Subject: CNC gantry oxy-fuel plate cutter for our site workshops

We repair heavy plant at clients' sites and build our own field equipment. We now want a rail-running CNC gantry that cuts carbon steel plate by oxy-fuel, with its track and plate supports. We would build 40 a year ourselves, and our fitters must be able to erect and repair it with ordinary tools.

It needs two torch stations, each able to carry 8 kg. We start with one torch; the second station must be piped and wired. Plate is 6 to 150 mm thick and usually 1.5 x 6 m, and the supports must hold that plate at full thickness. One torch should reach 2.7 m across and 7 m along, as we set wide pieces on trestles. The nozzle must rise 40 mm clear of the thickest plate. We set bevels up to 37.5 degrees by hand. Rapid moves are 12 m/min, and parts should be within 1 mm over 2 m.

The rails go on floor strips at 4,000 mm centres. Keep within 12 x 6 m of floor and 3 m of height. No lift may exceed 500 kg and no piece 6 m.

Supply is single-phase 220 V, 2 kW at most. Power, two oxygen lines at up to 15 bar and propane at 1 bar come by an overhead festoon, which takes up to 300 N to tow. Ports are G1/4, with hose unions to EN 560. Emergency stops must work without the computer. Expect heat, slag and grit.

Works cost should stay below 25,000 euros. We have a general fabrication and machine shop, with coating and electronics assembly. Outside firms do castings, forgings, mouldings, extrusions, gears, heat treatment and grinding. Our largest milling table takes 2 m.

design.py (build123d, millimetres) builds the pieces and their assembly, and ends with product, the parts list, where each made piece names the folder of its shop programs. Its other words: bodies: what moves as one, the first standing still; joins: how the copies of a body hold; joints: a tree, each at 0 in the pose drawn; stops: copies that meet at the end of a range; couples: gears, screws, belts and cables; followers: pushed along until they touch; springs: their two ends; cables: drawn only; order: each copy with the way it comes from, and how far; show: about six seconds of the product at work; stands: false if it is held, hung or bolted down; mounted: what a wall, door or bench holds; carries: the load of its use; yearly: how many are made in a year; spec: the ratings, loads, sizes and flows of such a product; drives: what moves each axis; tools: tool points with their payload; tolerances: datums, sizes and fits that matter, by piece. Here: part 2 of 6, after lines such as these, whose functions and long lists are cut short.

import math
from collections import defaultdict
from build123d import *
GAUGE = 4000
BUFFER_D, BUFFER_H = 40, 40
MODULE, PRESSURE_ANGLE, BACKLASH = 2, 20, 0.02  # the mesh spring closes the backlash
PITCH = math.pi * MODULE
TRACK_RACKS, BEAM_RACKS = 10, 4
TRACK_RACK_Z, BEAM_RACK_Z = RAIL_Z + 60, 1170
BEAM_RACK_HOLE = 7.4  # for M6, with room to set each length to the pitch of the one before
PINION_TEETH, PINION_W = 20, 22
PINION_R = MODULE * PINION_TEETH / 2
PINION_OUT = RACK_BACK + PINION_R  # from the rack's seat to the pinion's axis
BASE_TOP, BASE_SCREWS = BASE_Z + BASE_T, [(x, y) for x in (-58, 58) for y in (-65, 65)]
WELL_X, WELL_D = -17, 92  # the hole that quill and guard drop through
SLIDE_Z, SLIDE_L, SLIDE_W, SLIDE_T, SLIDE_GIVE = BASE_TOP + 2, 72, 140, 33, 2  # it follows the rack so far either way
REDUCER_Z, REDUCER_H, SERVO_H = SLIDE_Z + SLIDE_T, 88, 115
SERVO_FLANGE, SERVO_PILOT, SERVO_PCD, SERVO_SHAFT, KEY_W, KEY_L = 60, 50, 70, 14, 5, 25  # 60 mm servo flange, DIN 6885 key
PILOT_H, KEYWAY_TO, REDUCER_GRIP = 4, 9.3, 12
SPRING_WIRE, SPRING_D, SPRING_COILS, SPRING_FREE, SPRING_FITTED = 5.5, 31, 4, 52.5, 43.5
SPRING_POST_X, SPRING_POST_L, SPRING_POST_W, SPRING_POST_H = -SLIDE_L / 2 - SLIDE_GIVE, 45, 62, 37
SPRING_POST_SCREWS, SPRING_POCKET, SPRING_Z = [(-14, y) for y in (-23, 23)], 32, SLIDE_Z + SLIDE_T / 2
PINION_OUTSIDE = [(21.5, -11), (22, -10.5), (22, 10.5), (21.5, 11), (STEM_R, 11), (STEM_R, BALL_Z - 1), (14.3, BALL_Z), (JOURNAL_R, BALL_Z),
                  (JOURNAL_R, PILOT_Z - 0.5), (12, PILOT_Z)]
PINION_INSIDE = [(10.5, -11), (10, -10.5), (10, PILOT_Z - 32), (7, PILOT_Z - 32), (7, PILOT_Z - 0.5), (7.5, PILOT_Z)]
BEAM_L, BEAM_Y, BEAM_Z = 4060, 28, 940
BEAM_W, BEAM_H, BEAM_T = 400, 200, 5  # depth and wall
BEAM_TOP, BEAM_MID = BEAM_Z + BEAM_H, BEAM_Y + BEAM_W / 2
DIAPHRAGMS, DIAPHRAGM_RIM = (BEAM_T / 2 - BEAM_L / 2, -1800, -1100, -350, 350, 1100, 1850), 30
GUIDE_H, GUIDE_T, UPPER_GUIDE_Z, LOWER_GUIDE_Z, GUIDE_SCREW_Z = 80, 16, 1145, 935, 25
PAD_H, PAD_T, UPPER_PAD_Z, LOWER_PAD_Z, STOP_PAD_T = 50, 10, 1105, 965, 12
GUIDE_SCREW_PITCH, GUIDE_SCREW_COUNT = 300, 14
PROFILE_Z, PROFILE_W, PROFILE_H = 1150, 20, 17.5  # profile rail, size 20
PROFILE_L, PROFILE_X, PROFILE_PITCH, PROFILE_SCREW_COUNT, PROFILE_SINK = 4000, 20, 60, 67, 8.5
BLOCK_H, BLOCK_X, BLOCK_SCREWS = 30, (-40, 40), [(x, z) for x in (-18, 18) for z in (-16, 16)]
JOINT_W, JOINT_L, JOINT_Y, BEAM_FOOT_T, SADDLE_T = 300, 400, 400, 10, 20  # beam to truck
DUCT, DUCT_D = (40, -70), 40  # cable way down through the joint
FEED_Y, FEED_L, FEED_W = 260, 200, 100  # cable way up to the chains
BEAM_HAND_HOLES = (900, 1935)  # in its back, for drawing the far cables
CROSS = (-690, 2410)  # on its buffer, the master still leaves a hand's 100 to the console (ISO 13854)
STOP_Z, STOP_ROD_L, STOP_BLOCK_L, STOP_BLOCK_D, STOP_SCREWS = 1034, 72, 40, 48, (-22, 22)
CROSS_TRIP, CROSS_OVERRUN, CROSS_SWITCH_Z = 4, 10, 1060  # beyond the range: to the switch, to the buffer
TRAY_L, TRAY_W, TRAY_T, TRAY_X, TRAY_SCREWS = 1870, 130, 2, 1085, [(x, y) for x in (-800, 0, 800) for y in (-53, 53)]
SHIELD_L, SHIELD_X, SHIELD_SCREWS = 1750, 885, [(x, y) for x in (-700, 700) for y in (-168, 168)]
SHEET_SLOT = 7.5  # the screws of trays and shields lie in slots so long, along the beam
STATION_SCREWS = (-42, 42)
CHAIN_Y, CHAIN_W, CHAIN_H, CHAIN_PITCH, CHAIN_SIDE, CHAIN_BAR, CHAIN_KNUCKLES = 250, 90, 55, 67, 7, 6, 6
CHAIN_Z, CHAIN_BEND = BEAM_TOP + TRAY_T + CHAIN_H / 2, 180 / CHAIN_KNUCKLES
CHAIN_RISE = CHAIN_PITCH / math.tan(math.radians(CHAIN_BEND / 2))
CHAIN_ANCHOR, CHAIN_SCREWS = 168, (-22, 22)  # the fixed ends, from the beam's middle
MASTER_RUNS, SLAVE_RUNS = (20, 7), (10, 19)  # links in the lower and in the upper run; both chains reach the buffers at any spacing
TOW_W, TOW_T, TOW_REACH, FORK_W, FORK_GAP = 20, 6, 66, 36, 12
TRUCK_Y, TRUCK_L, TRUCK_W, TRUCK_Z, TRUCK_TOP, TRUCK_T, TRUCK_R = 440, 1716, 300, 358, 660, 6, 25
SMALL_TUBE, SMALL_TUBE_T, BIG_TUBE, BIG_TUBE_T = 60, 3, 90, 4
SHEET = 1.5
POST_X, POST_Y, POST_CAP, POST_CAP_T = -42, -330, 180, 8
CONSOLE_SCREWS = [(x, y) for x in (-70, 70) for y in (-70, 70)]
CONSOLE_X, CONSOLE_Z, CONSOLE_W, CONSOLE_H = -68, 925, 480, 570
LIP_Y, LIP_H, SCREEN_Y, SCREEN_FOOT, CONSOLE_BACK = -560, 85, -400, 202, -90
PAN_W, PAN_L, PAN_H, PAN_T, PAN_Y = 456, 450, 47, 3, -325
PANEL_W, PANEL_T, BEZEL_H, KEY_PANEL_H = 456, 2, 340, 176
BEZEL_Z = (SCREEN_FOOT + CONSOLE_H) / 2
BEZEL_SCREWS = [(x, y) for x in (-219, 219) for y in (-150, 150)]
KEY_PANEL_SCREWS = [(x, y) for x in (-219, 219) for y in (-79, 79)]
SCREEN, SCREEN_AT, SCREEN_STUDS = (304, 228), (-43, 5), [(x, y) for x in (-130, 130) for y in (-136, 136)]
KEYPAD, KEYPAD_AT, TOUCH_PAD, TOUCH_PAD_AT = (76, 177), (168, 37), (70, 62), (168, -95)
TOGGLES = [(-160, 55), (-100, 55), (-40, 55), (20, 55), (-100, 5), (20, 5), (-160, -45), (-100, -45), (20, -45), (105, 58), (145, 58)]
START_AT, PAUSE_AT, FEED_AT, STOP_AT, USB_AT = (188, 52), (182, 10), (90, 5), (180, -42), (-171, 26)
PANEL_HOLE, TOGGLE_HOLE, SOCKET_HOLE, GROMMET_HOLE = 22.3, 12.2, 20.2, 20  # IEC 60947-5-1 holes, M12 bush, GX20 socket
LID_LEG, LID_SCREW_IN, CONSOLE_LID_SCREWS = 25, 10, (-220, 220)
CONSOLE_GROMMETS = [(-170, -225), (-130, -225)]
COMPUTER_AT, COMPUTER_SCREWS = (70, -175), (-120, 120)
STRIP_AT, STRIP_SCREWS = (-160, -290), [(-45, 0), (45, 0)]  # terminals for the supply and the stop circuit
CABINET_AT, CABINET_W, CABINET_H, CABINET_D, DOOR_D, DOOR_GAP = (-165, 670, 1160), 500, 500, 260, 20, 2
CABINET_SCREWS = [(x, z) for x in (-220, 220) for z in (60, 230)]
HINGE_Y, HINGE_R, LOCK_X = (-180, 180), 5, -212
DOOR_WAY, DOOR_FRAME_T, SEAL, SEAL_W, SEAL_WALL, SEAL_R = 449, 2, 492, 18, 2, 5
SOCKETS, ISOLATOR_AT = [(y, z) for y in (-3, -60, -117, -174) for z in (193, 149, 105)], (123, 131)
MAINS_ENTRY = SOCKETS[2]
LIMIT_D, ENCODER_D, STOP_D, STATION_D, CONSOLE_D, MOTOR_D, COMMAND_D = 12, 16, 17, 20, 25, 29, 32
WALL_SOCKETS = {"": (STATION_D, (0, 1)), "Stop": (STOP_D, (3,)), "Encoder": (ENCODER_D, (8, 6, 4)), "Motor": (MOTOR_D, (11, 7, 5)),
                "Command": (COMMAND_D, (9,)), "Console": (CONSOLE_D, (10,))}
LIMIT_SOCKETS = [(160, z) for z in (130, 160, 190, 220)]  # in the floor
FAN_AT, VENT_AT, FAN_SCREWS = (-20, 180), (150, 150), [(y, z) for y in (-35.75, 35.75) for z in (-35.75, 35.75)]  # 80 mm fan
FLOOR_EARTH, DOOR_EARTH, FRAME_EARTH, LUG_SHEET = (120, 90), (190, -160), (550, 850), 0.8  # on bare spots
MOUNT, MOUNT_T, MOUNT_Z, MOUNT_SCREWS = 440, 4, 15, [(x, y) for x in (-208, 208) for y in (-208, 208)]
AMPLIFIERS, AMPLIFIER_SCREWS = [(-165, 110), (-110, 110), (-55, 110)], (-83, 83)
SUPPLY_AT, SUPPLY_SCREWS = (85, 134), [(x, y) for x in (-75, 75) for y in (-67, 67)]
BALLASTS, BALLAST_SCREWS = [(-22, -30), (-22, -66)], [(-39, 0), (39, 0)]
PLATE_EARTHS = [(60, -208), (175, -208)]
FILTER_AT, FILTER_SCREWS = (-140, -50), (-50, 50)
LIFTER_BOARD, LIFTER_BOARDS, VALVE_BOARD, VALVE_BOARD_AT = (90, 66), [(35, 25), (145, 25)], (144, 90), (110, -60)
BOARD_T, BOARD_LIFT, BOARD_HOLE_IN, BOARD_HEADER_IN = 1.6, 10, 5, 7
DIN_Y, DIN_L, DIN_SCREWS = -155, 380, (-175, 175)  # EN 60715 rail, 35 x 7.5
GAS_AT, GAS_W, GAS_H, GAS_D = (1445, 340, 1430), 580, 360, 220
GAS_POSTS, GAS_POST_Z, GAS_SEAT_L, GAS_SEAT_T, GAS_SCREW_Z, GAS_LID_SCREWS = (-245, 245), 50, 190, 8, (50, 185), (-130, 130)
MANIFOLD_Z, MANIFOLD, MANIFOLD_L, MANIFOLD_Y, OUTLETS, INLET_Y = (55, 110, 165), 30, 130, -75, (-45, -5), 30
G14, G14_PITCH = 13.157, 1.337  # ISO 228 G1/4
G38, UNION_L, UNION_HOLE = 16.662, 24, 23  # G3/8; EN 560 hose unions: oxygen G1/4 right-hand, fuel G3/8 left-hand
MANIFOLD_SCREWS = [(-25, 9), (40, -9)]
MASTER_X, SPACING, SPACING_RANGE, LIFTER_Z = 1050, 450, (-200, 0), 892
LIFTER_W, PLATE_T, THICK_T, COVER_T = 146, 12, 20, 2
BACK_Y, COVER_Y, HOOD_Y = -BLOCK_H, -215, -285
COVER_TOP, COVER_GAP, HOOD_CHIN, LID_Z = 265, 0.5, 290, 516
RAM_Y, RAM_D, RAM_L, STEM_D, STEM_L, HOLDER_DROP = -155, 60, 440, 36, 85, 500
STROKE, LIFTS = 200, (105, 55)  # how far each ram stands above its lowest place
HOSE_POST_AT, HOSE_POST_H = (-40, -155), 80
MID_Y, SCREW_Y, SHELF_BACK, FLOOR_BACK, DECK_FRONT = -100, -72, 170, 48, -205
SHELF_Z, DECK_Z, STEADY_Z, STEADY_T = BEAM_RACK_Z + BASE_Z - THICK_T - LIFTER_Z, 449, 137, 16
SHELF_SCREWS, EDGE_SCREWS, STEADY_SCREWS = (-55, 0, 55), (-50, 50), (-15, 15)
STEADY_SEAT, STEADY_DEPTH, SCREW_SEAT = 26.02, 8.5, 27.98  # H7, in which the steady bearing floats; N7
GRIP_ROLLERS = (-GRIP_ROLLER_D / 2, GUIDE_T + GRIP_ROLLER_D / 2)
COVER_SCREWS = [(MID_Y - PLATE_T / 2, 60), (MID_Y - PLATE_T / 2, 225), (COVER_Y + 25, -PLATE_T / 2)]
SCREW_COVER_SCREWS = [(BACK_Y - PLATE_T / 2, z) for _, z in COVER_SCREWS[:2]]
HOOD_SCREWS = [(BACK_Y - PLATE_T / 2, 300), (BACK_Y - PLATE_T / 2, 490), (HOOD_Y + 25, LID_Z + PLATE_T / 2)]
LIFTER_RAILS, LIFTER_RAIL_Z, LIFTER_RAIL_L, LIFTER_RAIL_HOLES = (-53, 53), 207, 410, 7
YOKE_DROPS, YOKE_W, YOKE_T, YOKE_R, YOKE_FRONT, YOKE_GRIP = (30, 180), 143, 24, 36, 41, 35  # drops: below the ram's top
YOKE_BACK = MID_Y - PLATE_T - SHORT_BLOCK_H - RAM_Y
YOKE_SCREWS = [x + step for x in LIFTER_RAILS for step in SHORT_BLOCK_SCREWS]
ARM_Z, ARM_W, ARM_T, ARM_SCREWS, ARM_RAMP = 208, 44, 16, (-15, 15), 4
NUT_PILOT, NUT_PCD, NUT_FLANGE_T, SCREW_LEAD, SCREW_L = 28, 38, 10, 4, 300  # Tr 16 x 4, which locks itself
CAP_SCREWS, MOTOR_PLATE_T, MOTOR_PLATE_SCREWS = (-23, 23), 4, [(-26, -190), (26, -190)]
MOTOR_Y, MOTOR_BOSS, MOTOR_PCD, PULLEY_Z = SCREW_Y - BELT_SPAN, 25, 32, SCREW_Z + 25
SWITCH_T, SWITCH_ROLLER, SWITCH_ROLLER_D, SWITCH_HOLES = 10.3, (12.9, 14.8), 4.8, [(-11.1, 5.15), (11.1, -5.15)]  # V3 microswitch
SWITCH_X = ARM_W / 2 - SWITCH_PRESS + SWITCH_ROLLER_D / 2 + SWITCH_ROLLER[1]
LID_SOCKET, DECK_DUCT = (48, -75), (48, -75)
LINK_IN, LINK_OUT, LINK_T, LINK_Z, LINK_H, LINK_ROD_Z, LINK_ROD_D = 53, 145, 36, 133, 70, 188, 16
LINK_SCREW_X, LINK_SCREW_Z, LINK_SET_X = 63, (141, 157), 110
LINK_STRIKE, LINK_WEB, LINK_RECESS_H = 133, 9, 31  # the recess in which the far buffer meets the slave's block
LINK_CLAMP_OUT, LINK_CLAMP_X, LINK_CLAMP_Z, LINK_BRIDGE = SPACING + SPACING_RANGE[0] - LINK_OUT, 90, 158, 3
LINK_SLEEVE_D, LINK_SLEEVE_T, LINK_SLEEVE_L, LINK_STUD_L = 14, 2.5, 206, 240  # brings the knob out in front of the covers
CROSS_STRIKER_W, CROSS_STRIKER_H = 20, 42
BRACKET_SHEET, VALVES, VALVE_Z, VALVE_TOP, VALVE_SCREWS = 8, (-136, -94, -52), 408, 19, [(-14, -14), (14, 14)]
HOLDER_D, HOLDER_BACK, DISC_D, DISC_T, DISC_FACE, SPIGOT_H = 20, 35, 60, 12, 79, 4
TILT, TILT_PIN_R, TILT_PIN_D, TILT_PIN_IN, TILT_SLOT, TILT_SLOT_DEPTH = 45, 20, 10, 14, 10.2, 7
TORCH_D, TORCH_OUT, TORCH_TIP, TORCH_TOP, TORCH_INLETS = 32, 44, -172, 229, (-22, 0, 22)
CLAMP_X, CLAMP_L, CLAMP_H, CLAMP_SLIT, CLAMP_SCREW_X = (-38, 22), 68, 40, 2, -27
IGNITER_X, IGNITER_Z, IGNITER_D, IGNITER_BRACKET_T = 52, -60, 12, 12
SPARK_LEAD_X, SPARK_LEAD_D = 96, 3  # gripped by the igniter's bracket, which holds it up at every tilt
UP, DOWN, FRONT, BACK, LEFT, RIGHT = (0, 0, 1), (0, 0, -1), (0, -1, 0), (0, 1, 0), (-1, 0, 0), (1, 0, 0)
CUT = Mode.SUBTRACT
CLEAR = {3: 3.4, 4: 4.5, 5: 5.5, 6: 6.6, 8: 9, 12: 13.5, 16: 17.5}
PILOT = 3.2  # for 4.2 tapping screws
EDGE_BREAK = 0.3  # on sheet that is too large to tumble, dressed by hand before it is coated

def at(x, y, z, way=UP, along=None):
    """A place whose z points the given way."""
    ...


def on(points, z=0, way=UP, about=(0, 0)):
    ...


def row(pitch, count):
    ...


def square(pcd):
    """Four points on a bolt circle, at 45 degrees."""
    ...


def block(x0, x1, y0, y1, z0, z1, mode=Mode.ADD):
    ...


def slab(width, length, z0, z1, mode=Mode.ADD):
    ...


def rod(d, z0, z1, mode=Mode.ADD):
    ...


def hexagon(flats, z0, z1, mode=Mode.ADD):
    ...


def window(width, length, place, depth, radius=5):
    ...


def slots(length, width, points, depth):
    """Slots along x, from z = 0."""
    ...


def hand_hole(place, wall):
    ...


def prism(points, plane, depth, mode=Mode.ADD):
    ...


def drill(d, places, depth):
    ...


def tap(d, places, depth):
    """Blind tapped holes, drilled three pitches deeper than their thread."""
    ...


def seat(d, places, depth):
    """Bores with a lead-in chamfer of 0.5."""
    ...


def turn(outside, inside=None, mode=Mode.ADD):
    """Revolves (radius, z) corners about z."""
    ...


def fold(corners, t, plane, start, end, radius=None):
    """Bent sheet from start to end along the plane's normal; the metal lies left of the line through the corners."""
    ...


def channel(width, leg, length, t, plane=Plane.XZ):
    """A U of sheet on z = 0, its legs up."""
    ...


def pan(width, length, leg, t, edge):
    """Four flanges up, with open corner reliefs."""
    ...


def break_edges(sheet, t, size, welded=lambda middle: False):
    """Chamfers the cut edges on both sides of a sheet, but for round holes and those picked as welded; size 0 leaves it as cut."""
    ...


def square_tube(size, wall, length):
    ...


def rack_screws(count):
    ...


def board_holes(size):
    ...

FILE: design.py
def make_spring_post():  # x = 0 is the face that stops the slide before the teeth can jump; the spring lies in its pocket
    mouth = [at(0, 0, SPRING_Z - BASE_TOP, RIGHT)]
    with BuildPart() as post:
        block(-SPRING_POST_L, 0, -SPRING_POST_W / 2, SPRING_POST_W / 2, 0, SPRING_POST_H)
        drill(CLEAR[8], on(SPRING_POST_SCREWS, SPRING_POST_H), SPRING_POST_H)
        drill(SPRING_POCKET, mouth, SPRING_FITTED - SLIDE_GIVE)
        drill(CLEAR[8], mouth, SPRING_POST_L)
    return post.part


def make_mesh_spring():
    with BuildPart() as spring:
        rod(SPRING_D, 0, SPRING_FITTED)
        rod(SPRING_D - 2 * SPRING_WIRE, 0, SPRING_FITTED, CUT)
    return spring.part


def make_pinion():  # a tooth and the keyway lie on +x
    angle, root, past = math.radians(PRESSURE_ANGLE), PINION_R - 1.25 * MODULE, PINION_R + MODULE + 0.5
    base = PINION_R * math.cos(angle)

    def flank(r, side):
        roll = math.acos(min(base / r, 1))
        half_gap = (PITCH / 2 + BACKLASH) / (2 * PINION_R) + math.tan(roll) - roll - math.tan(angle) + angle
        return r * math.cos(half_gap), side * r * math.sin(half_gap)

    with BuildSketch() as gap:
        with BuildLine():
            Polyline(flank(base, -1), flank(root, -1), flank(root, 1), flank(base, 1))
            for side in (-1, 1):
                ThreePointArc(flank(base, side), flank(PINION_R, side), flank(past, side))
            Line(flank(past, -1), flank(past, 1))
        make_face()
    with BuildPart() as pinion:
        turn(PINION_OUTSIDE, PINION_INSIDE)
        with BuildSketch(Plane.XY.offset(-PINION_W / 2)):
            with PolarLocations(0, PINION_TEETH, 180 / PINION_TEETH):
                add(gap.sketch)
        extrude(amount=PINION_W, dir=UP, mode=CUT)
        block(0, KEYWAY_TO, -KEY_W / 2, KEY_W / 2, 0, REDUCER_Z, CUT)
    return pinion.part


# ---------------------------------------------------------------- beam; x = 0 is its middle

BEAM_IN_W, BEAM_IN_H = BEAM_W - 2 * BEAM_T, BEAM_H - 2 * BEAM_T
GUIDE_SCREWS, PROFILE_SCREWS = row(GUIDE_SCREW_PITCH, GUIDE_SCREW_COUNT), row(PROFILE_PITCH, PROFILE_SCREW_COUNT)
# Each buffer's tip stands beyond the last place of the face that meets it: (x, the way toward the beam's end)
MASTER_END, SLAVE_END = MASTER_X + CROSS[0] - LINK_IN - CROSS_STRIKER_W - GAUGE / 2, MASTER_X + SPACING + CROSS[1] - GAUGE / 2
BUFFER_TIPS = [(MASTER_END - CROSS_OVERRUN, -1), (SLAVE_END - LINK_STRIKE + CROSS_OVERRUN, 1)]
STOP_BLOCKS = [x + way * (BUFFER_H + STOP_ROD_L + STOP_BLOCK_L / 2) for x, way in BUFFER_TIPS]
CROSS_SWITCHES = [MASTER_END - CROSS_TRIP, SLAVE_END - LINK_IN + CROSS_TRIP]
CHAIN_ANCHORS = [(side * CHAIN_ANCHOR, y) for side in (-1, 1) for y in CHAIN_SCREWS]


def make_beam_front():
    with BuildPart() as plate:
        block(-BEAM_L / 2, BEAM_L / 2, 0, BEAM_T, 0, BEAM_H)
        drill(CLEAR[8], [at(x, 0, STOP_Z - BEAM_Z + z, FRONT) for x in STOP_BLOCKS for z in STOP_SCREWS], BEAM_T)
        drill(12, [at(x, 0, CROSS_SWITCH_Z - BEAM_Z, FRONT) for x in CROSS_SWITCHES], BEAM_T)
    return plate.part


def make_stop_pad():  # behind the beam's face, for a stop block's screws
    with BuildPart() as pad:
        block(-25, 25, 0, STOP_PAD_T, 10, BEAM_H - 10)
        drill(8, [at(0, 0, STOP_Z - BEAM_Z + z, FRONT) for z in STOP_SCREWS], STOP_PAD_T)
    return pad.part


def make_beam_back(edge=EDGE_BREAK):
    with BuildPart() as plate:
        slab(BEAM_L, BEAM_T, 0, BEAM_H)
        for x in BEAM_HAND_HOLES:
            hand_hole(at(x, BEAM_T / 2, BEAM_H / 2, BACK), BEAM_T)
        break_edges(plate, BEAM_T, edge)
    return plate.part


def make_beam_top(edge=EDGE_BREAK):
    lane = CHAIN_Y - BEAM_MID
    with BuildPart() as plate:
        slab(BEAM_L, BEAM_IN_W, -BEAM_T, 0)
        window(FEED_L, FEED_W, at(0, FEED_Y - BEAM_MID, 0), BEAM_T, 20)
        drill(5, on(TRAY_SCREWS, about=(-TRAY_X, lane)) + on(TRAY_SCREWS, about=(TRAY_X, lane)), BEAM_T)
        drill(5, on(CHAIN_ANCHORS, about=(0, lane)), BEAM_T)
        break_edges(plate, BEAM_T, edge)
    return plate.part


def make_beam_bottom():
    with BuildPart() as plate:
        slab(BEAM_L, BEAM_IN_W, 0, BEAM_T)
        drill(DUCT_D, [at(x, JOINT_Y + DUCT[1] - BEAM_MID, BEAM_T) for x in row(GAUGE - 2 * DUCT[0], 2)], BEAM_T)
        drill(5, on(SHIELD_SCREWS, BEAM_T, about=(-SHIELD_X, 0)) + on(SHIELD_SCREWS, BEAM_T, about=(SHIELD_X, 0)), BEAM_T)
    return plate.part


def make_diaphragm():  # the cables pass its window
    with BuildPart() as plate:
        slab(BEAM_IN_W, BEAM_IN_H, -BEAM_T / 2, BEAM_T / 2)
        chamfer(plate.edges().filter_by(Axis.Z), 8)
        window(BEAM_IN_W - 80, BEAM_IN_H - 2 * DIAPHRAGM_RIM, at(0, 0, BEAM_T / 2), BEAM_T, 30)
    return plate.part


def make_beam_end():
    with BuildPart() as plate:
        slab(BEAM_IN_W, BEAM_IN_H, -BEAM_T, 0)
        drill(4, [at(0, y, 0) for y in STATION_SCREWS], BEAM_T)
        drill(16, [at(0, 0, 0)], BEAM_T)
    return plate.part


def guide_pad(screw_z):  # too long to be planed here: the guide bars are shimmed straight on it
    with BuildPart() as pad:
        block(-BEAM_L / 2, BEAM_L / 2, 0, PAD_T, -PAD_H / 2, PAD_H / 2)
        drill(8, [at(x, 0, screw_z, FRONT) for x in GUIDE_SCREWS], PAD_T)
    return pad.part


def make_upper_pad():
    return guide_pad(UPPER_GUIDE_Z - GUIDE_SCREW_Z - UPPER_PAD_Z)


def make_lower_pad():
    return guide_pad(LOWER_GUIDE_Z + GUIDE_SCREW_Z - LOWER_PAD_Z)


def make_upper_guide():  # carries the profile rail in front and the rack behind
    with BuildPart() as bar:
        block(-BEAM_L / 2, BEAM_L / 2, 0, GUIDE_T, -GUIDE_H / 2, GUIDE_H / 2)
        drill(CLEAR[8], [at(x, 0, -GUIDE_SCREW_Z, FRONT) for x in GUIDE_SCREWS], GUIDE_T)
        drill(5, [at(PROFILE_X + x, 0, PROFILE_Z - UPPER_GUIDE_Z, FRONT) for x in PROFILE_SCREWS], GUIDE_T)
        drill(BEAM_RACK_HOLE, [at(x, 0, BEAM_RACK_Z - UPPER_GUIDE_Z, FRONT) for x in rack_screws(BEAM_RACKS)], GUIDE_T)
    return bar.part


def make_lower_guide():
    with BuildPart() as bar:
        block(-BEAM_L / 2, BEAM_L / 2, 0, GUIDE_T, -GUIDE_H / 2, GUIDE_H / 2)
        drill(CLEAR[8], [at(x, 0, GUIDE_SCREW_Z, FRONT) for x in GUIDE_SCREWS], GUIDE_T)
    return bar.part


def make_stop_block():  # stands on the beam's face, z = 0
    with BuildPart() as stop:
        slab(STOP_BLOCK_L, 60, 0, STOP_BLOCK_D)
        drill(CLEAR[8], [at(0, y, STOP_BLOCK_D) for y in STOP_SCREWS], STOP_BLOCK_D)
        drill(CLEAR[8], [at(STOP_BLOCK_L / 2, 0, BEAM_Y, RIGHT)], STOP_BLOCK_L)
    return stop.part


def make_stop_rod():
    with BuildPart() as stem:
        rod(20, 0, STOP_ROD_L)
        tap(8, [at(0, 0, 0, DOWN), at(0, 0, STOP_ROD_L)], 23)
    return stem.part


def make_chain_tray(edge=EDGE_BREAK):  # -x is the end at the beam's middle
    with BuildPart() as tray:
        channel(TRAY_W, 30, TRAY_L, TRAY_T, Plane.YZ)
        break_edges(tray, TRAY_T, edge)
        slots(SHEET_SLOT, CLEAR[5], TRAY_SCREWS, TRAY_T)
        drill(CLEAR[5], on(CHAIN_ANCHORS[2:], TRAY_T, about=(-TRAY_X, 0)), TRAY_T)
    return tray.part


def make_heat_shield(edge=EDGE_BREAK):  # hangs under the beam with an air gap
    with BuildPart() as shield:
        fold([(-182, -TRAY_T), (-150, -TRAY_T), (-150, -30), (150, -30), (150, -TRAY_T), (182, -TRAY_T)], TRAY_T, Plane.YZ, -SHIELD_L / 2, SHIELD_L / 2)
        break_edges(shield, TRAY_T, edge)
        slots(SHEET_SLOT, CLEAR[5], SHIELD_SCREWS, -TRAY_T)
    return shield.part


# ---------------------------------------------------------------- stations

INNER_Y = BACK_Y - PLATE_T  # the carriage plate's front face
BLOCK_PLACES = [(bx + x, PROFILE_Z - LIFTER_Z + z) for bx in BLOCK_X for x, z in BLOCK_SCREWS]
FLOOR_SCREWS = [(x, y - PLATE_T / 2) for x in row(36, 2) for y in (BACK_Y, MID_Y)]
SWITCHES = [at(SWITCH_X, MID_Y, ARM_Z + SWITCH_ROLLER[0], BACK, DOWN), at(SWITCH_X, MID_Y + SWITCH_T, ARM_Z + ARM_T + STROKE - SWITCH_ROLLER[0], FRONT, UP)]
SWITCH_SCREWS = [tuple((switch * Pos(*hole)).position)[::2] for switch in SWITCHES for hole in SWITCH_HOLES]


def side_taps(points, lift=0):
    """M4 threads for the covers, in both side edges of a lifter plate."""
    tap(4, [at(side * LIFTER_W / 2, y, z + lift, (side, 0, 0)) for side in (-1, 1) for y, z in points], 9)


def make_carriage_plate():
    def through(d, points):
        drill(d, [at(x, 0, z, BACK) for x, z in points], PLATE_T)

    with BuildPart() as plate:
        block(-LIFTER_W / 2, LIFTER_W / 2, -PLATE_T, 0, 0, LID_Z)
        through(CLEAR[5], BLOCK_PLACES)
        through(CLEAR[8], [(x, SHELF_Z + THICK_T / 2) for x in SHELF_SCREWS])
        through(CLEAR[6], [(x, DECK_Z + THICK_T / 2) for x in EDGE_SCREWS] + [(x, z) for x in row(2 * LINK_SCREW_X, 2) for z in LINK_SCREW_Z])
        tap(6, [at(x, -PLATE_T / 2, 0, DOWN) for x, _ in FLOOR_SCREWS[::2]] + [at(x, -PLATE_T / 2, LID_Z) for x in EDGE_SCREWS], 15)
        side_taps([(y - BACK_Y, z) for y, z in SCREW_COVER_SCREWS + HOOD_SCREWS[:2]])
    return plate.part


def make_middle_plate():  # carries the ram's two rails; the nut arm passes its slot
    with BuildPart() as plate:
        block(-LIFTER_W / 2, LIFTER_W / 2, -PLATE_T, 0, 0, DECK_Z)
        window(ARM_W + 2, 2 * (DECK_Z - ARM_Z + 18), at(0, 0, DECK_Z, BACK), PLATE_T, 10)
        drill(4, [at(x, 0, LIFTER_RAIL_Z + z, BACK) for x in LIFTER_RAILS for z in row(PROFILE_PITCH, LIFTER_RAIL_HOLES)], PLATE_T)
        drill(CLEAR[5], [at(x, 0, STEADY_Z + STEADY_T / 2, BACK) for x in STEADY_SCREWS], PLATE_T)
        drill(3, [at(x, 0, z, BACK) for x, z in SWITCH_SCREWS], PLATE_T)
        tap(6, [at(x, -PLATE_T / 2, 0, DOWN) for x, _ in FLOOR_SCREWS[::2]] + [at(x, -PLATE_T / 2, DECK_Z) for x in EDGE_SCREWS], 15)
        side_taps([(y - MID_Y, z) for y, z in COVER_SCREWS[:2]])
    return plate.part


def make_lifter_floor():  # reaches under the beam and carries the rollers that grip the lower guide
    with BuildPart() as floor:
        block(-LIFTER_W / 2, LIFTER_W / 2, COVER_Y + COVER_T, FLOOR_BACK, -PLATE_T, 0)
        fillet(floor.edges().filter_by(Axis.Z), 4)
        seat(RAM_D + 2, [at(0, RAM_Y, 0)], PLATE_T)
        seat(10, [at(0, GRIP_ROLLERS[0], 0)], PLATE_T)
        seat(13, [at(0, GRIP_ROLLERS[1], 0)], PLATE_T)
        drill(CLEAR[6], on(FLOOR_SCREWS), PLATE_T)
        side_taps(COVER_SCREWS[2:])
    return floor.part


def make_lifter_lid():
    with BuildPart() as lid:
        block(-LIFTER_W / 2, LIFTER_W / 2, HOOD_Y + COVER_T, BACK_Y, 0, PLATE_T)
        fillet(lid.edges().filter_by(Axis.Z).group_by(Axis.Y)[0], 2.5)
        drill(CLEAR[6], on([(x, BACK_Y - PLATE_T / 2) for x in EDGE_SCREWS] + [HOSE_POST_AT], PLATE_T), PLATE_T)
        drill(SOCKET_HOLE, on([LID_SOCKET], PLATE_T), PLATE_T)
        drill(28, on([LID_SOCKET], 0, DOWN), PLATE_T - SHEET)
        side_taps(HOOD_SCREWS[2:], -LID_Z)
    return lid.part


def make_bearing_deck():
    with BuildPart() as deck:
        block(-LIFTER_W / 2, LIFTER_W / 2, DECK_FRONT, INNER_Y, 0, THICK_T)
        drill(23, [at(0, SCREW_Y, THICK_T)], THICK_T)
        seat(SCREW_SEAT, [at(0, SCREW_Y, THICK_T)], 16)  # two 6001 bearings
        drill(16, on([DECK_DUCT], THICK_T), THICK_T)
        drill(5, on(MOTOR_PLATE_SCREWS + [(x, SCREW_Y) for x in CAP_SCREWS], THICK_T), THICK_T)
        drill(CLEAR[6], [at(x, MID_Y - PLATE_T / 2, THICK_T) for x in EDGE_SCREWS], THICK_T)
        tap(6, [at(x, INNER_Y, THICK_T / 2, BACK) for x in EDGE_SCREWS], 15)
    return deck.part


def make_bearing_cap():
    with BuildPart() as cap:
        with BuildSketch():
            SlotOverall(60, 38)
        extrude(amount=MOTOR_PLATE_T)
        drill(24, [at(0, 0, MOTOR_PLATE_T)], MOTOR_PLATE_T)
        drill(CLEAR[5], [at(x, 0, MOTOR_PLATE_T) for x in CAP_SCREWS], MOTOR_PLATE_T)
    return cap.part


def make_steady_block():  # the screw's floating 6000 bearing
    with BuildPart() as steady:
        block(-24, 24, MID_Y - SCREW_Y, 20, 0, STEADY_T)
        fillet(steady.edges().filter_by(Axis.Z).group_by(Axis.Y)[-1], 8)
        seat(STEADY_SEAT, [at(0, 0, STEADY_T)], STEADY_DEPTH)
        drill(23, [at(0, 0, STEADY_T)], STEADY_T)
        tap(5, [at(x, MID_Y - SCREW_Y, STEADY_T / 2, FRONT) for x in STEADY_SCREWS], 10)
    return steady.part


def make_motor_plate():  # its slots tension the belt
    with BuildPart() as plate:
        with BuildSketch():
            with Locations((0, 24)):
                RectangleRounded(72, 98, 8)
            with Locations(*[(x, y - MOTOR_Y) for x, y in MOTOR_PLATE_SCREWS]):
                SlotCenterToCenter(6, CLEAR[5], rotation=90, mode=CUT)
        extrude(amount=MOTOR_PLATE_T)
        drill(MOTOR_BOSS + 0.3, [at(0, 0, MOTOR_PLATE_T)], MOTOR_PLATE_T)
        drill(CLEAR[4], on(square(MOTOR_PCD), MOTOR_PLATE_T), MOTOR_PLATE_T)
    return plate.part


def make_carriage_shelf():  # either carriage can take the drive unit
    with BuildPart() as shelf:
        block(-LIFTER_W / 2, LIFTER_W / 2, BACK_Y, SHELF_BACK, 0, THICK_T)
        drill(WELL_D, [at(0, GUIDE_T + PINION_OUT - WELL_X, THICK_T)], THICK_T)
        drill(6, [at(y, GUIDE_T + PINION_OUT - x, THICK_T) for x, y in BASE_SCREWS], THICK_T)
        tap(8, [at(x, BACK_Y, THICK_T / 2, FRONT) for x in SHELF_SCREWS], 21)
        tap(6, [at(x, SHELF_BACK, THICK_T / 2, BACK) for x in EDGE_SCREWS], 15)
    return shelf.part


RAM_OUTSIDE = [(STEM_D / 2 - 2, -RAM_L - STEM_L), (STEM_D / 2, 2 - RAM_L - STEM_L), (STEM_D / 2, -RAM_L), (RAM_D / 2 - 2, -RAM_L),
               (RAM_D / 2, 2 - RAM_L), (RAM_D / 2, -1), (RAM_D / 2 - 1, 0)]


def make_ram():
    with BuildPart() as ram:
        turn(RAM_OUTSIDE)
        drill(HOLDER_D, [at(0, STEM_D / 2, -HOLDER_DROP, BACK)], STEM_D)
        drill(8, [at(0, 0, -RAM_L - STEM_L, DOWN)], RAM_L + STEM_L - HOLDER_DROP)
        tap(8, [at(0, y, 0) for y in ARM_SCREWS], 17)
        tap(8, [at(0, -RAM_D / 2, -drop, FRONT) for drop in YOKE_DROPS], 22)
    return ram.part


def yoke_outline():
    with BuildSketch() as outline:
        with Locations((0, YOKE_BACK)):
            Rectangle(YOKE_W, YOKE_BACK + YOKE_FRONT, align=(Align.CENTER, Align.MAX))
        Circle(YOKE_R)
        fillet([corner for corner in outline.vertices() if abs(corner.X) < YOKE_R], 8.5)
    return outline.sketch


def make_ram_yoke():  # about the ram's axis; it lies on two ball blocks, and a screw draws the ram against its bore and clocks it
    mouths = [at(x, -YOKE_FRONT, 0, FRONT) for x in YOKE_SCREWS]
    with BuildPart() as yoke:
        extrude(yoke_outline(), amount=YOKE_T / 2, both=True)
        seat(RAM_D + 0.03, [at(0, 0, YOKE_T / 2)], YOKE_T)
        drill(8.2, [at(0, -YOKE_FRONT, 0, FRONT)], YOKE_FRONT)
        drill(CLEAR[4], mouths, YOKE_FRONT + YOKE_BACK)
        drill(8, mouths, YOKE_FRONT + YOKE_BACK - YOKE_GRIP)
    return yoke.part


def nut_arm_outline():
    with BuildSketch() as outline:
        with Locations((0, -26)):
            RectangleRounded(ARM_W, SCREW_Y - RAM_Y + 47, 5, align=(Align.CENTER, Align.MIN))
    return outline.sketch


def make_nut_arm():  # on the ram's axis; the ramps on one side work the limit switches
    reach, side = SCREW_Y - RAM_Y, ARM_W / 2
    with BuildPart() as arm:
        extrude(nut_arm_outline(), amount=ARM_T)
        for z, rise in ((0, ARM_RAMP), (ARM_T, -ARM_RAMP)):
            prism([(side, z), (side - ARM_RAMP, z), (side, z + rise)], Plane.XZ.offset(-2 * reach), 3 * reach, CUT)
        seat(NUT_PILOT, [at(0, reach, ARM_T)], ARM_T)
        drill(5, on(square(NUT_PCD), ARM_T, about=(0, reach)), ARM_T)
        drill(CLEAR[8], [at(0, y, ARM_T) for y in ARM_SCREWS], ARM_T)
    return arm.part


def make_lifter_cover():  # ends at the middle plate; longer legs would strike the brake's punch
    half = LIFTER_W / 2 + COVER_T
    with BuildPart() as cover:
        fold([(-half, MID_Y), (-half, COVER_Y), (half, COVER_Y), (half, MID_Y)], COVER_T, Plane.XY, -PLATE_T, COVER_TOP - COVER_GAP)
        drill(CLEAR[4], [at(half, y, z, RIGHT) for y, z in COVER_SCREWS], 2 * half)
    return cover.part


def make_screw_cover():  # comes off to grease the lead screw
    with BuildPart() as cover:
        block(-COVER_T / 2, COVER_T / 2, MID_Y + COVER_GAP, BACK_Y, -PLATE_T, COVER_TOP - COVER_GAP)
        drill(CLEAR[4], [at(COVER_T / 2, y, z, RIGHT) for y, z in SCREW_COVER_SCREWS], COVER_T)
    return cover.part


HOOD_OUTLINE = [(HOOD_Y, LID_Z + PLATE_T), (HOOD_Y, HOOD_CHIN), (COVER_Y, COVER_TOP)]


def make_hood_front():  # bulges forward over the motor
    with BuildPart() as front:
        fold(HOOD_OUTLINE, COVER_T, Plane.YZ, -LIFTER_W / 2, LIFTER_W / 2)
    return front.part


def make_hood_side():
    with BuildPart() as side:
        with BuildSketch(Plane.YZ) as outline:
            Polygon(*HOOD_OUTLINE, (BACK_Y, COVER_TOP), (BACK_Y, LID_Z + PLATE_T), align=None)
            fillet(outline.vertices().sort_by_distance(HOOD_OUTLINE[1])[0], 2 * COVER_T)
        extrude(amount=COVER_T / 2, both=True)
        drill(CLEAR[4], [at(COVER_T / 2, y, z, RIGHT) for y, z in HOOD_SCREWS], COVER_T)
    return side.part


def make_hose_post():
    with BuildPart() as post:
        rod(14, 0, HOSE_POST_H)
        tap(6, [at(0, 0, 0, DOWN)], 15)
    return post.part


TOW_Z = CHAIN_Z + CHAIN_RISE - LIFTER_Z
MASTER_TOW = GAUGE / 2 - CHAIN_ANCHOR - CHAIN_PITCH * (MASTER_RUNS[0] - MASTER_RUNS[1]) - MASTER_X
SLAVE_TOW = GAUGE / 2 + CHAIN_ANCHOR + CHAIN_PITCH * (SLAVE_RUNS[0] - SLAVE_RUNS[1]) - MASTER_X - SPACING


def chain_bracket(tow):
    """Stands on the shelf's back edge, y = 0: a rail for the valves, and a fork that tows the chain and lets its end rise."""
    with BuildPart() as bracket:
        block(MASTER_TOW - FORK_W / 2, max(LIFTER_W / 2, tow + FORK_W / 2), 0, BRACKET_SHEET, SHELF_Z, SHELF_Z + 36)
        block(MASTER_TOW - FORK_W / 2, MASTER_TOW + FORK_W / 2, 0, BRACKET_SHEET, SHELF_Z, VALVE_Z)
        block(VALVES[0] - 22, VALVES[-1] + 22, 0, BRACKET_SHEET, VALVE_Z - 24, VALVE_Z + 24)
        block(tow - FORK_W / 2, tow + FORK_W / 2, 0, BRACKET_SHEET, SHELF_Z, TOW_Z + 20)
        window(FORK_GAP, 60, at(tow, 0, TOW_Z + 20, FRONT), BRACKET_SHEET, 4)
        drill(UNION_HOLE, [at(x, 0, VALVE_Z, FRONT) for x in VALVES], BRACKET_SHEET)
        drill(CLEAR[4], [at(valve + x, 0, VALVE_Z + z, FRONT) for valve in VALVES for x, z in VALVE_SCREWS], BRACKET_SHEET)
        drill(CLEAR[6], [at(x, 0, SHELF_Z + THICK_T / 2, FRONT) for x in EDGE_SCREWS], BRACKET_SHEET)
    return bracket.part


def make_master_chain_bracket():
    return chain_bracket(MASTER_TOW)

def make_slave_chain_bracket():
    return chain_bracket(SLAVE_TOW)


def make_tow_angle():  # about the middle of the chain's last link
    top = CHAIN_H / 2 + TOW_T
    with BuildPart() as angle:
        fold([(CHAIN_SCREWS[1] + 12, top), (-TOW_REACH, top), (-TOW_REACH, -12)], TOW_T, Plane.YZ, -TOW_W / 2, TOW_W / 2)
        drill(5, [at(0, y, top) for y in CHAIN_SCREWS], TOW_T)
        drill(6, [at(0, -TOW_REACH, 0, FRONT)], TOW_T)
    return angle.part


def make_link_block():  # on the slave, turned about: it holds the link rod's end, and the far buffer runs into its recess
    with BuildPart() as link:
        block(LINK_IN, LINK_OUT, -LINK_T / 2, LINK_T / 2, 0, LINK_H)
        window(2 * (LINK_STRIKE - LINK_IN), 2 * LINK_RECESS_H, at(LINK_IN, -LINK_T / 2, 0, FRONT), LINK_T - LINK_WEB, 8)
        seat(LINK_ROD_D, [at(LINK_OUT, 0, LINK_ROD_Z - LINK_Z, RIGHT)], LINK_OUT - LINK_IN)
        drill(8, [at(LINK_SET_X, LINK_T / 2, LINK_ROD_Z - LINK_Z, BACK)], LINK_T)
        drill(6, [at(LINK_SCREW_X, LINK_T / 2, z - LINK_Z, BACK) for z in LINK_SCREW_Z], LINK_T)
    return link.part


def make_link_clamp():  # on the master: slit up to its bore, so that the knob draws it round the link rod
    bore, knob = LINK_ROD_Z - LINK_Z, [at(LINK_CLAMP_X, -LINK_T / 2, LINK_CLAMP_Z - LINK_Z, FRONT)]
    with BuildPart() as clamp:
        block(LINK_IN, LINK_CLAMP_OUT, -LINK_T / 2, LINK_T / 2, 0, bore + LINK_ROD_D / 2 + LINK_BRIDGE)
        seat(LINK_ROD_D, [at(LINK_IN, 0, bore, LEFT)], LINK_CLAMP_OUT - LINK_IN)
        block(LINK_IN, LINK_CLAMP_OUT, -CLAMP_SLIT / 2, CLAMP_SLIT / 2, 0, bore, CUT)
        drill(8, knob, LINK_T)
        drill(CLEAR[8], knob, LINK_T / 2)
        drill(6, [at(LINK_SCREW_X, -LINK_T / 2, z - LINK_Z, FRONT) for z in LINK_SCREW_Z], LINK_T)
    return clamp.part


def make_link_sleeve():
    return make_ring(LINK_SLEEVE_D - 2 * LINK_SLEEVE_T, LINK_SLEEVE_D, LINK_SLEEVE_L)


def make_cross_striker():  # behind the master's plate, for the near buffer and switch
    with BuildPart() as striker:
        slab(CROSS_STRIKER_W, LINK_T, 0, CROSS_STRIKER_H)
        drill(6, [at(0, LINK_T / 2, z - LINK_Z, BACK) for z in LINK_SCREW_Z], LINK_T)
    return striker.part


LINK_ROD_R, LINK_ROD_L, LINK_ROD_THREAD = LINK_ROD_D / 2 - 0.02, SPACING - 2 * LINK_IN - 5, 17
LINK_ROD_OUTSIDE = [(LINK_ROD_R, 0), (LINK_ROD_R, LINK_ROD_L - 1), (LINK_ROD_R - 1, LINK_ROD_L)]


def make_link_rod():
    with BuildPart() as link:
        turn(LINK_ROD_OUTSIDE)
        tap(8, [at(0, 0, 0, DOWN)], LINK_ROD_THREAD)
    return link.part


HOLDER_R = HOLDER_D / 2 - 0.02
HOLDER_PROFILE = ([(9, -HOLDER_BACK), (HOLDER_R, 1 - HOLDER_BACK), (HOLDER_R, DISC_FACE - DISC_T), (DISC_D / 2 - 1, DISC_FACE - DISC_T), (DISC_D / 2, DISC_FACE - DISC_T + 1),
                   (DISC_D / 2, DISC_FACE), (HOLDER_R, DISC_FACE), (HOLDER_R, DISC_FACE + SPIGOT_H - 0.5), (9.5, DISC_FACE + SPIGOT_H)],
                  [(5, -HOLDER_BACK), (5, DISC_FACE + SPIGOT_H)])


def make_holder_arm():  # the tilt pin runs in the arc slot of its disc
    with BuildPart() as arm:
        turn(*HOLDER_PROFILE)
        with BuildSketch(Plane.XY.offset(DISC_FACE)):
            with BuildLine(mode=Mode.PRIVATE):
                swing = CenterArc((0, 0), TILT_PIN_R, 180 - TILT, 2 * TILT)
            SlotArc(swing, TILT_SLOT)
        extrude(amount=-TILT_SLOT_DEPTH, mode=CUT)
    return arm.part


def clamp_outline():
    with BuildSketch() as outline:
        with Locations((CLAMP_X[0], -CLAMP_L)):
            Rectangle(CLAMP_X[1] - CLAMP_X[0], CLAMP_L, align=Align.MIN)
        fillet(outline.vertices().sort_by_distance((CLAMP_X[1], -CLAMP_L))[0], 20)
    return outline.sketch


def make_torch_clamp():  # y = 0 lies on the disc; slit on one side
    jaw = CLAMP_L - TORCH_OUT
    with BuildPart() as clamp:
        extrude(clamp_outline(), amount=CLAMP_H / 2, both=True)
        seat(TORCH_D + 0.05, [at(0, -TORCH_OUT, CLAMP_H / 2)], CLAMP_H)
        block(CLAMP_X[0], 0, -TORCH_OUT - CLAMP_SLIT / 2, -TORCH_OUT + CLAMP_SLIT / 2, -CLAMP_H, CLAMP_H, CUT)
        seat(HOLDER_D, [at(0, 0, 0, BACK)], SPIGOT_H + 0.5)
        tap(8, [at(0, 0, 0, BACK)], 19)
        drill(TILT_PIN_D, [at(-TILT_PIN_R, 0, 0, BACK)], TILT_PIN_IN)
        drill(CLEAR[8], [at(CLAMP_SCREW_X, -CLAMP_L, 0, FRONT)], jaw)
        tap(8, [at(CLAMP_SCREW_X, -CLAMP_L, 0, FRONT)], jaw + 19)
    return clamp.part


def make_igniter_bracket():
    with BuildPart() as bracket:
        block(-24, SPARK_LEAD_X + 8, -24, 24, 0, IGNITER_BRACKET_T)
        fillet(bracket.edges().filter_by(Axis.Z), 10)
        seat(TORCH_D + 0.1, [at(0, 0, IGNITER_BRACKET_T)], IGNITER_BRACKET_T)
        seat(IGNITER_D + 0.1, [at(IGNITER_X, 0, IGNITER_BRACKET_T)], IGNITER_BRACKET_T)
        seat(SPARK_LEAD_D, [at(SPARK_LEAD_X, 0, IGNITER_BRACKET_T), at(SPARK_LEAD_X, 0, 0, DOWN)], IGNITER_BRACKET_T / 2)
        block(SPARK_LEAD_X, SPARK_LEAD_X + 8, -CLAMP_SLIT / 2, CLAMP_SLIT / 2, 0, IGNITER_BRACKET_T, CUT)  # the lead is pressed in here
        drill(5, [at(x, -24, IGNITER_BRACKET_T / 2, FRONT) for x in (0, IGNITER_X)], 24)
    return bracket.part


# ---------------------------------------------------------------- console; x = 0 is its middle, z = 0 its underside

CONSOLE_IN = CONSOLE_W - 2 * SHEET
CONSOLE_OUTLINE = [(CONSOLE_BACK, CONSOLE_H), (SCREEN_Y, CONSOLE_H), (SCREEN_Y, SCREEN_FOOT), (LIP_Y, LIP_H), (LIP_Y, 0)]
BEZEL = at(0, SCREEN_Y, BEZEL_Z, FRONT)
DESK = Location(Plane((0, (LIP_Y + SCREEN_Y) / 2, (LIP_H + SCREEN_FOOT) / 2), RIGHT, (0, LIP_H - SCREEN_FOOT, SCREEN_Y - LIP_Y)))
POST_UNDER = (POST_X - CONSOLE_X, POST_Y)
POST_L = CONSOLE_Z - PAN_T - POST_CAP_T - TRUCK_TOP


def make_console_post():
    return square_tube(BIG_TUBE, BIG_TUBE_T, POST_L)


def make_post_cap():
    with BuildPart() as cap:
        slab(POST_CAP, POST_CAP, 0, POST_CAP_T)
        fillet(cap.edges().filter_by(Axis.Z), 10)
        drill(8, on(CONSOLE_SCREWS, POST_CAP_T), POST_CAP_T)
        drill(12, [at(0, 0, POST_CAP_T)], POST_CAP_T)  # vents the post
    return cap.part


def make_console_pan(edge=EDGE_BREAK):  # drawn flanges up
    with BuildPart() as tray:
        pan(PAN_W, PAN_L, PAN_H, PAN_T, edge)
        drill(CLEAR[8], on(CONSOLE_SCREWS, PAN_T, about=(POST_UNDER[0], PAN_Y - POST_Y)), PAN_T)
    return tray.part


def make_console_front(edge=EDGE_BREAK):
    with BuildPart() as front:
        fold(CONSOLE_OUTLINE, SHEET, Plane.YZ, -CONSOLE_IN / 2, CONSOLE_IN / 2)
        window(PANEL_W - 36, BEZEL_H - 30, BEZEL, SHEET)
        window(PANEL_W - 36, KEY_PANEL_H - 22, DESK, SHEET)
        drill(PILOT, [BEZEL * p for p in on(BEZEL_SCREWS)] + [DESK * p for p in on(KEY_PANEL_SCREWS)], SHEET)
        drill(PANEL_HOLE, [at(USB_AT[0], LIP_Y, USB_AT[1], FRONT)], SHEET)
        break_edges(front, SHEET, edge)
    return front.part


def make_console_side(edge=EDGE_BREAK):
    with BuildPart() as side:
        with BuildSketch(Plane.YZ) as outline:
            Polygon(*CONSOLE_OUTLINE, (CONSOLE_BACK, 0), align=None)
            for corner, radius in zip(CONSOLE_OUTLINE[1:4], (2 * SHEET, SHEET, 2 * SHEET)):
                fillet(outline.vertices().sort_by_distance(corner)[0], radius)
        extrude(amount=SHEET / 2, both=True)
        drill(PILOT, [at(SHEET / 2, CONSOLE_BACK - LID_SCREW_IN, CONSOLE_H / 2 + z, RIGHT) for z in CONSOLE_LID_SCREWS], SHEET)
        break_edges(side, SHEET, edge)
    return side.part


def make_console_floor():
    with BuildPart() as floor:
        block(-CONSOLE_IN / 2, CONSOLE_IN / 2, LIP_Y + SHEET, CONSOLE_BACK, 0, SHEET)
        drill(CLEAR[8], on(CONSOLE_SCREWS, SHEET, about=POST_UNDER), SHEET)
        drill(4, on([(x, 0) for x in COMPUTER_SCREWS], SHEET, about=COMPUTER_AT), SHEET)  # clinch studs
        drill(4, on(STRIP_SCREWS, SHEET, about=STRIP_AT), SHEET)
    return floor.part


def lid(width, height, screws):
    """A shallow U that slips over the side walls of a box so wide."""
    channel(width + 2 * SHEET, LID_LEG, height, SHEET)
    drill(CLEAR[4], [at(width / 2 + SHEET, y, 2 * SHEET + LID_SCREW_IN, RIGHT) for y in screws], width + 2 * SHEET)


def vents(x, y, count):
    for step in row(12, count):
        window(120, 5, at(x, y + step, SHEET), SHEET, 2)


def make_console_lid(edge=EDGE_BREAK):
    with BuildPart() as back:
        lid(CONSOLE_W, CONSOLE_H, CONSOLE_LID_SCREWS)
        drill(GROMMET_HOLE, on(CONSOLE_GROMMETS, SHEET), SHEET)
        vents(70, 210, 5)
        vents(70, -170, 5)
        break_edges(back, SHEET, edge)
    return back.part


def make_screen_bezel(edge=EDGE_BREAK):
    with BuildPart() as bezel:
        with BuildSketch():
            RectangleRounded(PANEL_W, BEZEL_H, 4)
        extrude(amount=PANEL_T)
        window(*SCREEN, at(*SCREEN_AT, PANEL_T), PANEL_T, 4)
        drill(4, on(SCREEN_STUDS, PANEL_T, about=SCREEN_AT), PANEL_T)  # clinch studs
        drill(14, on([KEYPAD_AT, TOUCH_PAD_AT], PANEL_T), PANEL_T)  # for their leads
        drill(CLEAR[4], on(BEZEL_SCREWS, PANEL_T), PANEL_T)
        break_edges(bezel, PANEL_T, edge)
    return bezel.part


def make_key_panel(edge=EDGE_BREAK):
    with BuildPart() as panel:
        with BuildSketch():
            RectangleRounded(PANEL_W, KEY_PANEL_H, 4)
        extrude(amount=PANEL_T)
        drill(TOGGLE_HOLE, on(TOGGLES, PANEL_T), PANEL_T)
        drill(PANEL_HOLE, on([START_AT, PAUSE_AT, FEED_AT, STOP_AT], PANEL_T), PANEL_T)
        drill(CLEAR[4], on(KEY_PANEL_SCREWS, PANEL_T), PANEL_T)
        break_edges(panel, PANEL_T, edge)
    return panel.part


# ---------------------------------------------------------------- cabinet and gas box


def box_end(width, depth, holes=(), edge=0):
    """The top or floor that is welded into a U shell."""
    with BuildPart() as end:
        block(SHEET - width / 2, width / 2 - SHEET, -SHEET / 2, SHEET / 2, SHEET, depth)
        fillet(end.edges().filter_by(Axis.Y).group_by(Axis.Z)[0], SHEET)
        break_edges(end, SHEET, edge)
        for x, z in holes:
            drill(CLEAR[6], [at(x, SHEET / 2, z, BACK)], SHEET)
    return end.part


AIR_IN, AIR_OUT = at(FAN_AT[0], -CABINET_H / 2, FAN_AT[1], FRONT), at(-CABINET_W / 2, *VENT_AT, LEFT, UP)


def grille(place, wall, hole=CLEAR[4]):
    drill(hole, [place * screw for screw in on(FAN_SCREWS)], wall)
    for step in row(9, 7):
        window(60, 5, place * Pos(0, step, 0), wall, 2)


def make_cabinet_shell(edge=EDGE_BREAK):
    wall = CABINET_W / 2
    with BuildPart() as shell:
        channel(CABINET_W, CABINET_D, CABINET_H, SHEET)
        break_edges(shell, SHEET, edge)
        drill(SOCKET_HOLE, [at(wall, *MAINS_ENTRY, RIGHT)], SHEET)
        for d, numbers in WALL_SOCKETS.values():
            drill(d + 0.2, [at(wall, *SOCKETS[k], RIGHT) for k in numbers], SHEET)
        drill(PANEL_HOLE, [at(wall, *ISOLATOR_AT, RIGHT)], SHEET)
        drill(CLEAR[6], on(MOUNT_SCREWS, SHEET), SHEET)
        grille(AIR_OUT, SHEET, PILOT)
    return shell.part


def make_cabinet_top(edge=EDGE_BREAK):
    return box_end(CABINET_W, CABINET_D, edge=edge)


def make_cabinet_floor(edge=EDGE_BREAK):
    with BuildPart() as floor:
        add(box_end(CABINET_W, CABINET_D, CABINET_SCREWS, edge))
        drill(CLEAR[4], [at(FLOOR_EARTH[0], SHEET / 2, FLOOR_EARTH[1], BACK)], SHEET)
        drill(LIMIT_D + 0.2, [at(x, SHEET / 2, z, BACK) for x, z in LIMIT_SOCKETS], SHEET)
        grille(Pos(0, (CABINET_H - SHEET) / 2, 0) * AIR_IN, SHEET)
    return floor.part


def make_cabinet_door(edge=EDGE_BREAK):  # drawn flanges up, its top edge toward -y
    with BuildPart() as door:
        pan(CABINET_W, CABINET_H, DOOR_D, SHEET, edge)
        drill(19.2, [at(LOCK_X, 0, SHEET)], SHEET)
        drill(4, [at(DOOR_EARTH[0], -DOOR_EARTH[1], SHEET)], SHEET)  # clinch stud
    return door.part


def square_frame(outside, inside, t):
    with BuildPart() as frame:
        slab(outside, outside, -t, 0)
        window(inside, inside, Location(), t)
    return frame.part


def make_door_frame():  # the door's seal lies on it and the lock's cam turns behind it
    return square_frame(CABINET_W - 2 * SHEET, DOOR_WAY, DOOR_FRAME_T)


def make_mounting_plate():
    boards = [(LIFTER_BOARD, p) for p in LIFTER_BOARDS] + [(VALVE_BOARD, VALVE_BOARD_AT)]
    units = [(x, y + step) for x, y in AMPLIFIERS for step in AMPLIFIER_SCREWS]
    units += [(FILTER_AT[0] + step, FILTER_AT[1]) for step in FILTER_SCREWS] + [(x, DIN_Y) for x in DIN_SCREWS]
    units += [(x + step, y) for x, y in BALLASTS for step, _ in BALLAST_SCREWS]
    with BuildPart() as plate:
        with BuildSketch():
            RectangleRounded(MOUNT, MOUNT, 5)
        extrude(amount=MOUNT_T)
        drill(CLEAR[6], on(MOUNT_SCREWS, MOUNT_T), MOUNT_T)
        drill(4, on(units + PLATE_EARTHS, MOUNT_T) + on(SUPPLY_SCREWS, MOUNT_T, about=SUPPLY_AT), MOUNT_T)
        drill(3, [hole for size, middle in boards for hole in on(board_holes(size), MOUNT_T, about=middle)], MOUNT_T)
    return plate.part


def circuit_board(size):
    with BuildPart() as board:
        slab(*size, 0, BOARD_T)
        drill(3.2, on(board_holes(size), BOARD_T), BOARD_T)
    return board.part


def make_lifter_board():  # two relays reverse the motor and short it at rest
    return circuit_board(LIFTER_BOARD)


def make_valve_board():  # relays for fuel, preheat oxygen, cutting oxygen, ignition and each station
    return circuit_board(VALVE_BOARD)


GAS_SCREWS = [(x, z) for x in GAS_POSTS for z in GAS_SCREW_Z]
GAS_POST_L = GAS_AT[2] - GAS_H / 2 - GAS_SEAT_T - BEAM_TOP


def make_gas_box_shell(edge=EDGE_BREAK):
    with BuildPart() as shell:
        channel(GAS_W, GAS_D, GAS_H, SHEET)
        drill(UNION_HOLE, [at(-GAS_W / 2, MANIFOLD_Y + y, z, LEFT) for y in OUTLETS for z in MANIFOLD_Z], SHEET)
        drill(CLEAR[5], [at(-GAS_W / 2, MANIFOLD_Y + y, z + step, LEFT) for y, step in MANIFOLD_SCREWS for z in MANIFOLD_Z], SHEET)
        drill(GROMMET_HOLE, [at(GAS_W / 2, MANIFOLD_Y + OUTLETS[0], z, RIGHT) for z in MANIFOLD_Z], SHEET)
        drill(PILOT, [at(GAS_W / 2, y, GAS_D - LID_SCREW_IN, RIGHT) for y in GAS_LID_SCREWS], GAS_W)  # for the lid, in both walls
        break_edges(shell, SHEET, edge)
    return shell.part


def make_gas_box_top(edge=EDGE_BREAK):
    return box_end(GAS_W, GAS_D, edge=edge)


def make_gas_box_floor(edge=EDGE_BREAK):
    return box_end(GAS_W, GAS_D, GAS_SCREWS, edge)


def make_gas_box_lid(edge=EDGE_BREAK):  # vented above and below, so that no gas gathers
    with BuildPart() as back:
        lid(GAS_W, GAS_H, GAS_LID_SCREWS)
        vents(0, 135, 4)
        vents(0, -135, 4)
        break_edges(back, SHEET, edge)
    return back.part


def make_gas_box_post():
    return square_tube(SMALL_TUBE, SMALL_TUBE_T, GAS_POST_L)


def make_gas_box_seat():  # y = 0 lies under the box's front
    with BuildPart() as plate:
        block(-35, 35, 10, 10 + GAS_SEAT_L, 0, GAS_SEAT_T)
        drill(6, [at(0, y, GAS_SEAT_T) for y in GAS_SCREW_Z], GAS_SEAT_T)
    return plate.part


def make_manifold():  # one inlet, an outlet for each station; degreased for oxygen
    outlets = [at(-MANIFOLD / 2, y, 0, LEFT) for y in OUTLETS]
    with BuildPart() as manifold:
        slab(MANIFOLD, MANIFOLD_L, -MANIFOLD / 2, MANIFOLD / 2)
        drill(10, [at(0, MANIFOLD_L / 2, 0, BACK)], MANIFOLD_L / 2 - OUTLETS[0])
        tap(G14, [*outlets, at(MANIFOLD / 2, INLET_Y, 0, RIGHT), at(0, MANIFOLD_L / 2, 0, BACK)], 11)
        tap(5, [at(-MANIFOLD / 2, y, z, LEFT) for y, z in MANIFOLD_SCREWS], 12)
    return manifold.part


# ---------------------------------------------------------------- standard parts

CAP_HEADS = {3: (5.5, 2.5), 4: (7, 3), 5: (8.5, 4), 6: (10, 5), 8: (13, 6)}  # ISO 4762: head, key
BUTTON_HEADS = {4: (7.6, 2.2, 2.5), 5: (9.5, 2.75, 3), 6: (10.5, 3.3, 4)}  # ISO 7380: head, height, key
FLATS = {4: 7, 8: 13, 10: 16, 12: 18, 16: 24, 24: 36}
BOLT_HEADS = {8: 5.3, 10: 6.4, 12: 7.5, 16: 10}


def shank(d, length):
    return [(d / 2 - 0.5, -length), (d / 2, 0.5 - length), (d / 2, 0)]


def make_cap_screw(d, length):
    head, key = CAP_HEADS[d]
    with BuildPart() as screw:
        turn([*shank(d, length), (head / 2, 0), (head / 2, d)])
        hexagon(key, 0.45 * d, d, CUT)
    return screw.part


def make_button_screw(d, length):
    head, height, key = BUTTON_HEADS[d]
    with BuildPart() as screw:
        turn([*shank(d, length), (head / 2, 0), (head / 2, 0.15 * height), (0.45 * head, 0.4 * height), (0.62 * key, height)])
        hexagon(key, 0.4 * height, height, CUT)
    return screw.part


def make_bolt(d, length):
    with BuildPart() as bolt:
        turn(shank(d, length))
        hexagon(FLATS[d], 0, BOLT_HEADS[d])
    return bolt.part


def make_set_screw(d, length):
    with BuildPart() as screw:
        turn(shank(d, length))
        hexagon(d / 2, -d / 2, 0, CUT)
    return screw.part


def make_tapping_screw():
    with BuildPart() as screw:
        turn([(0.4, -9.5), (2.1, -6.1), (2.1, 0), (4, 0), (4, 2), (2.6, 3.5)])
        slab(4, 1, 1.6, 4, CUT)
        slab(1, 4, 1.6, 4, CUT)
    return screw.part


def make_shoulder_screw(d, length, thread, thread_l, head, head_h):  # ISO 7379
    with BuildPart() as screw:
        turn([*shank(thread, thread_l), (d / 2 - 0.01, 0), (d / 2 - 0.01, length + 0.1), (head / 2, length + 0.1), (head / 2, length + head_h)])
        hexagon(d / 2, length + head_h / 2, length + head_h, CUT)
    return screw.part


def make_nut(d, height, flats=None):
    with BuildPart() as nut:
        hexagon(flats or FLATS[d], 0, height)
        rod(d, 0, height, CUT)
    return nut.part


def make_ring(bore, d, height):
    with BuildPart() as ring:
        rod(d, 0, height)
        rod(bore, 0, height, CUT)
    return ring.part
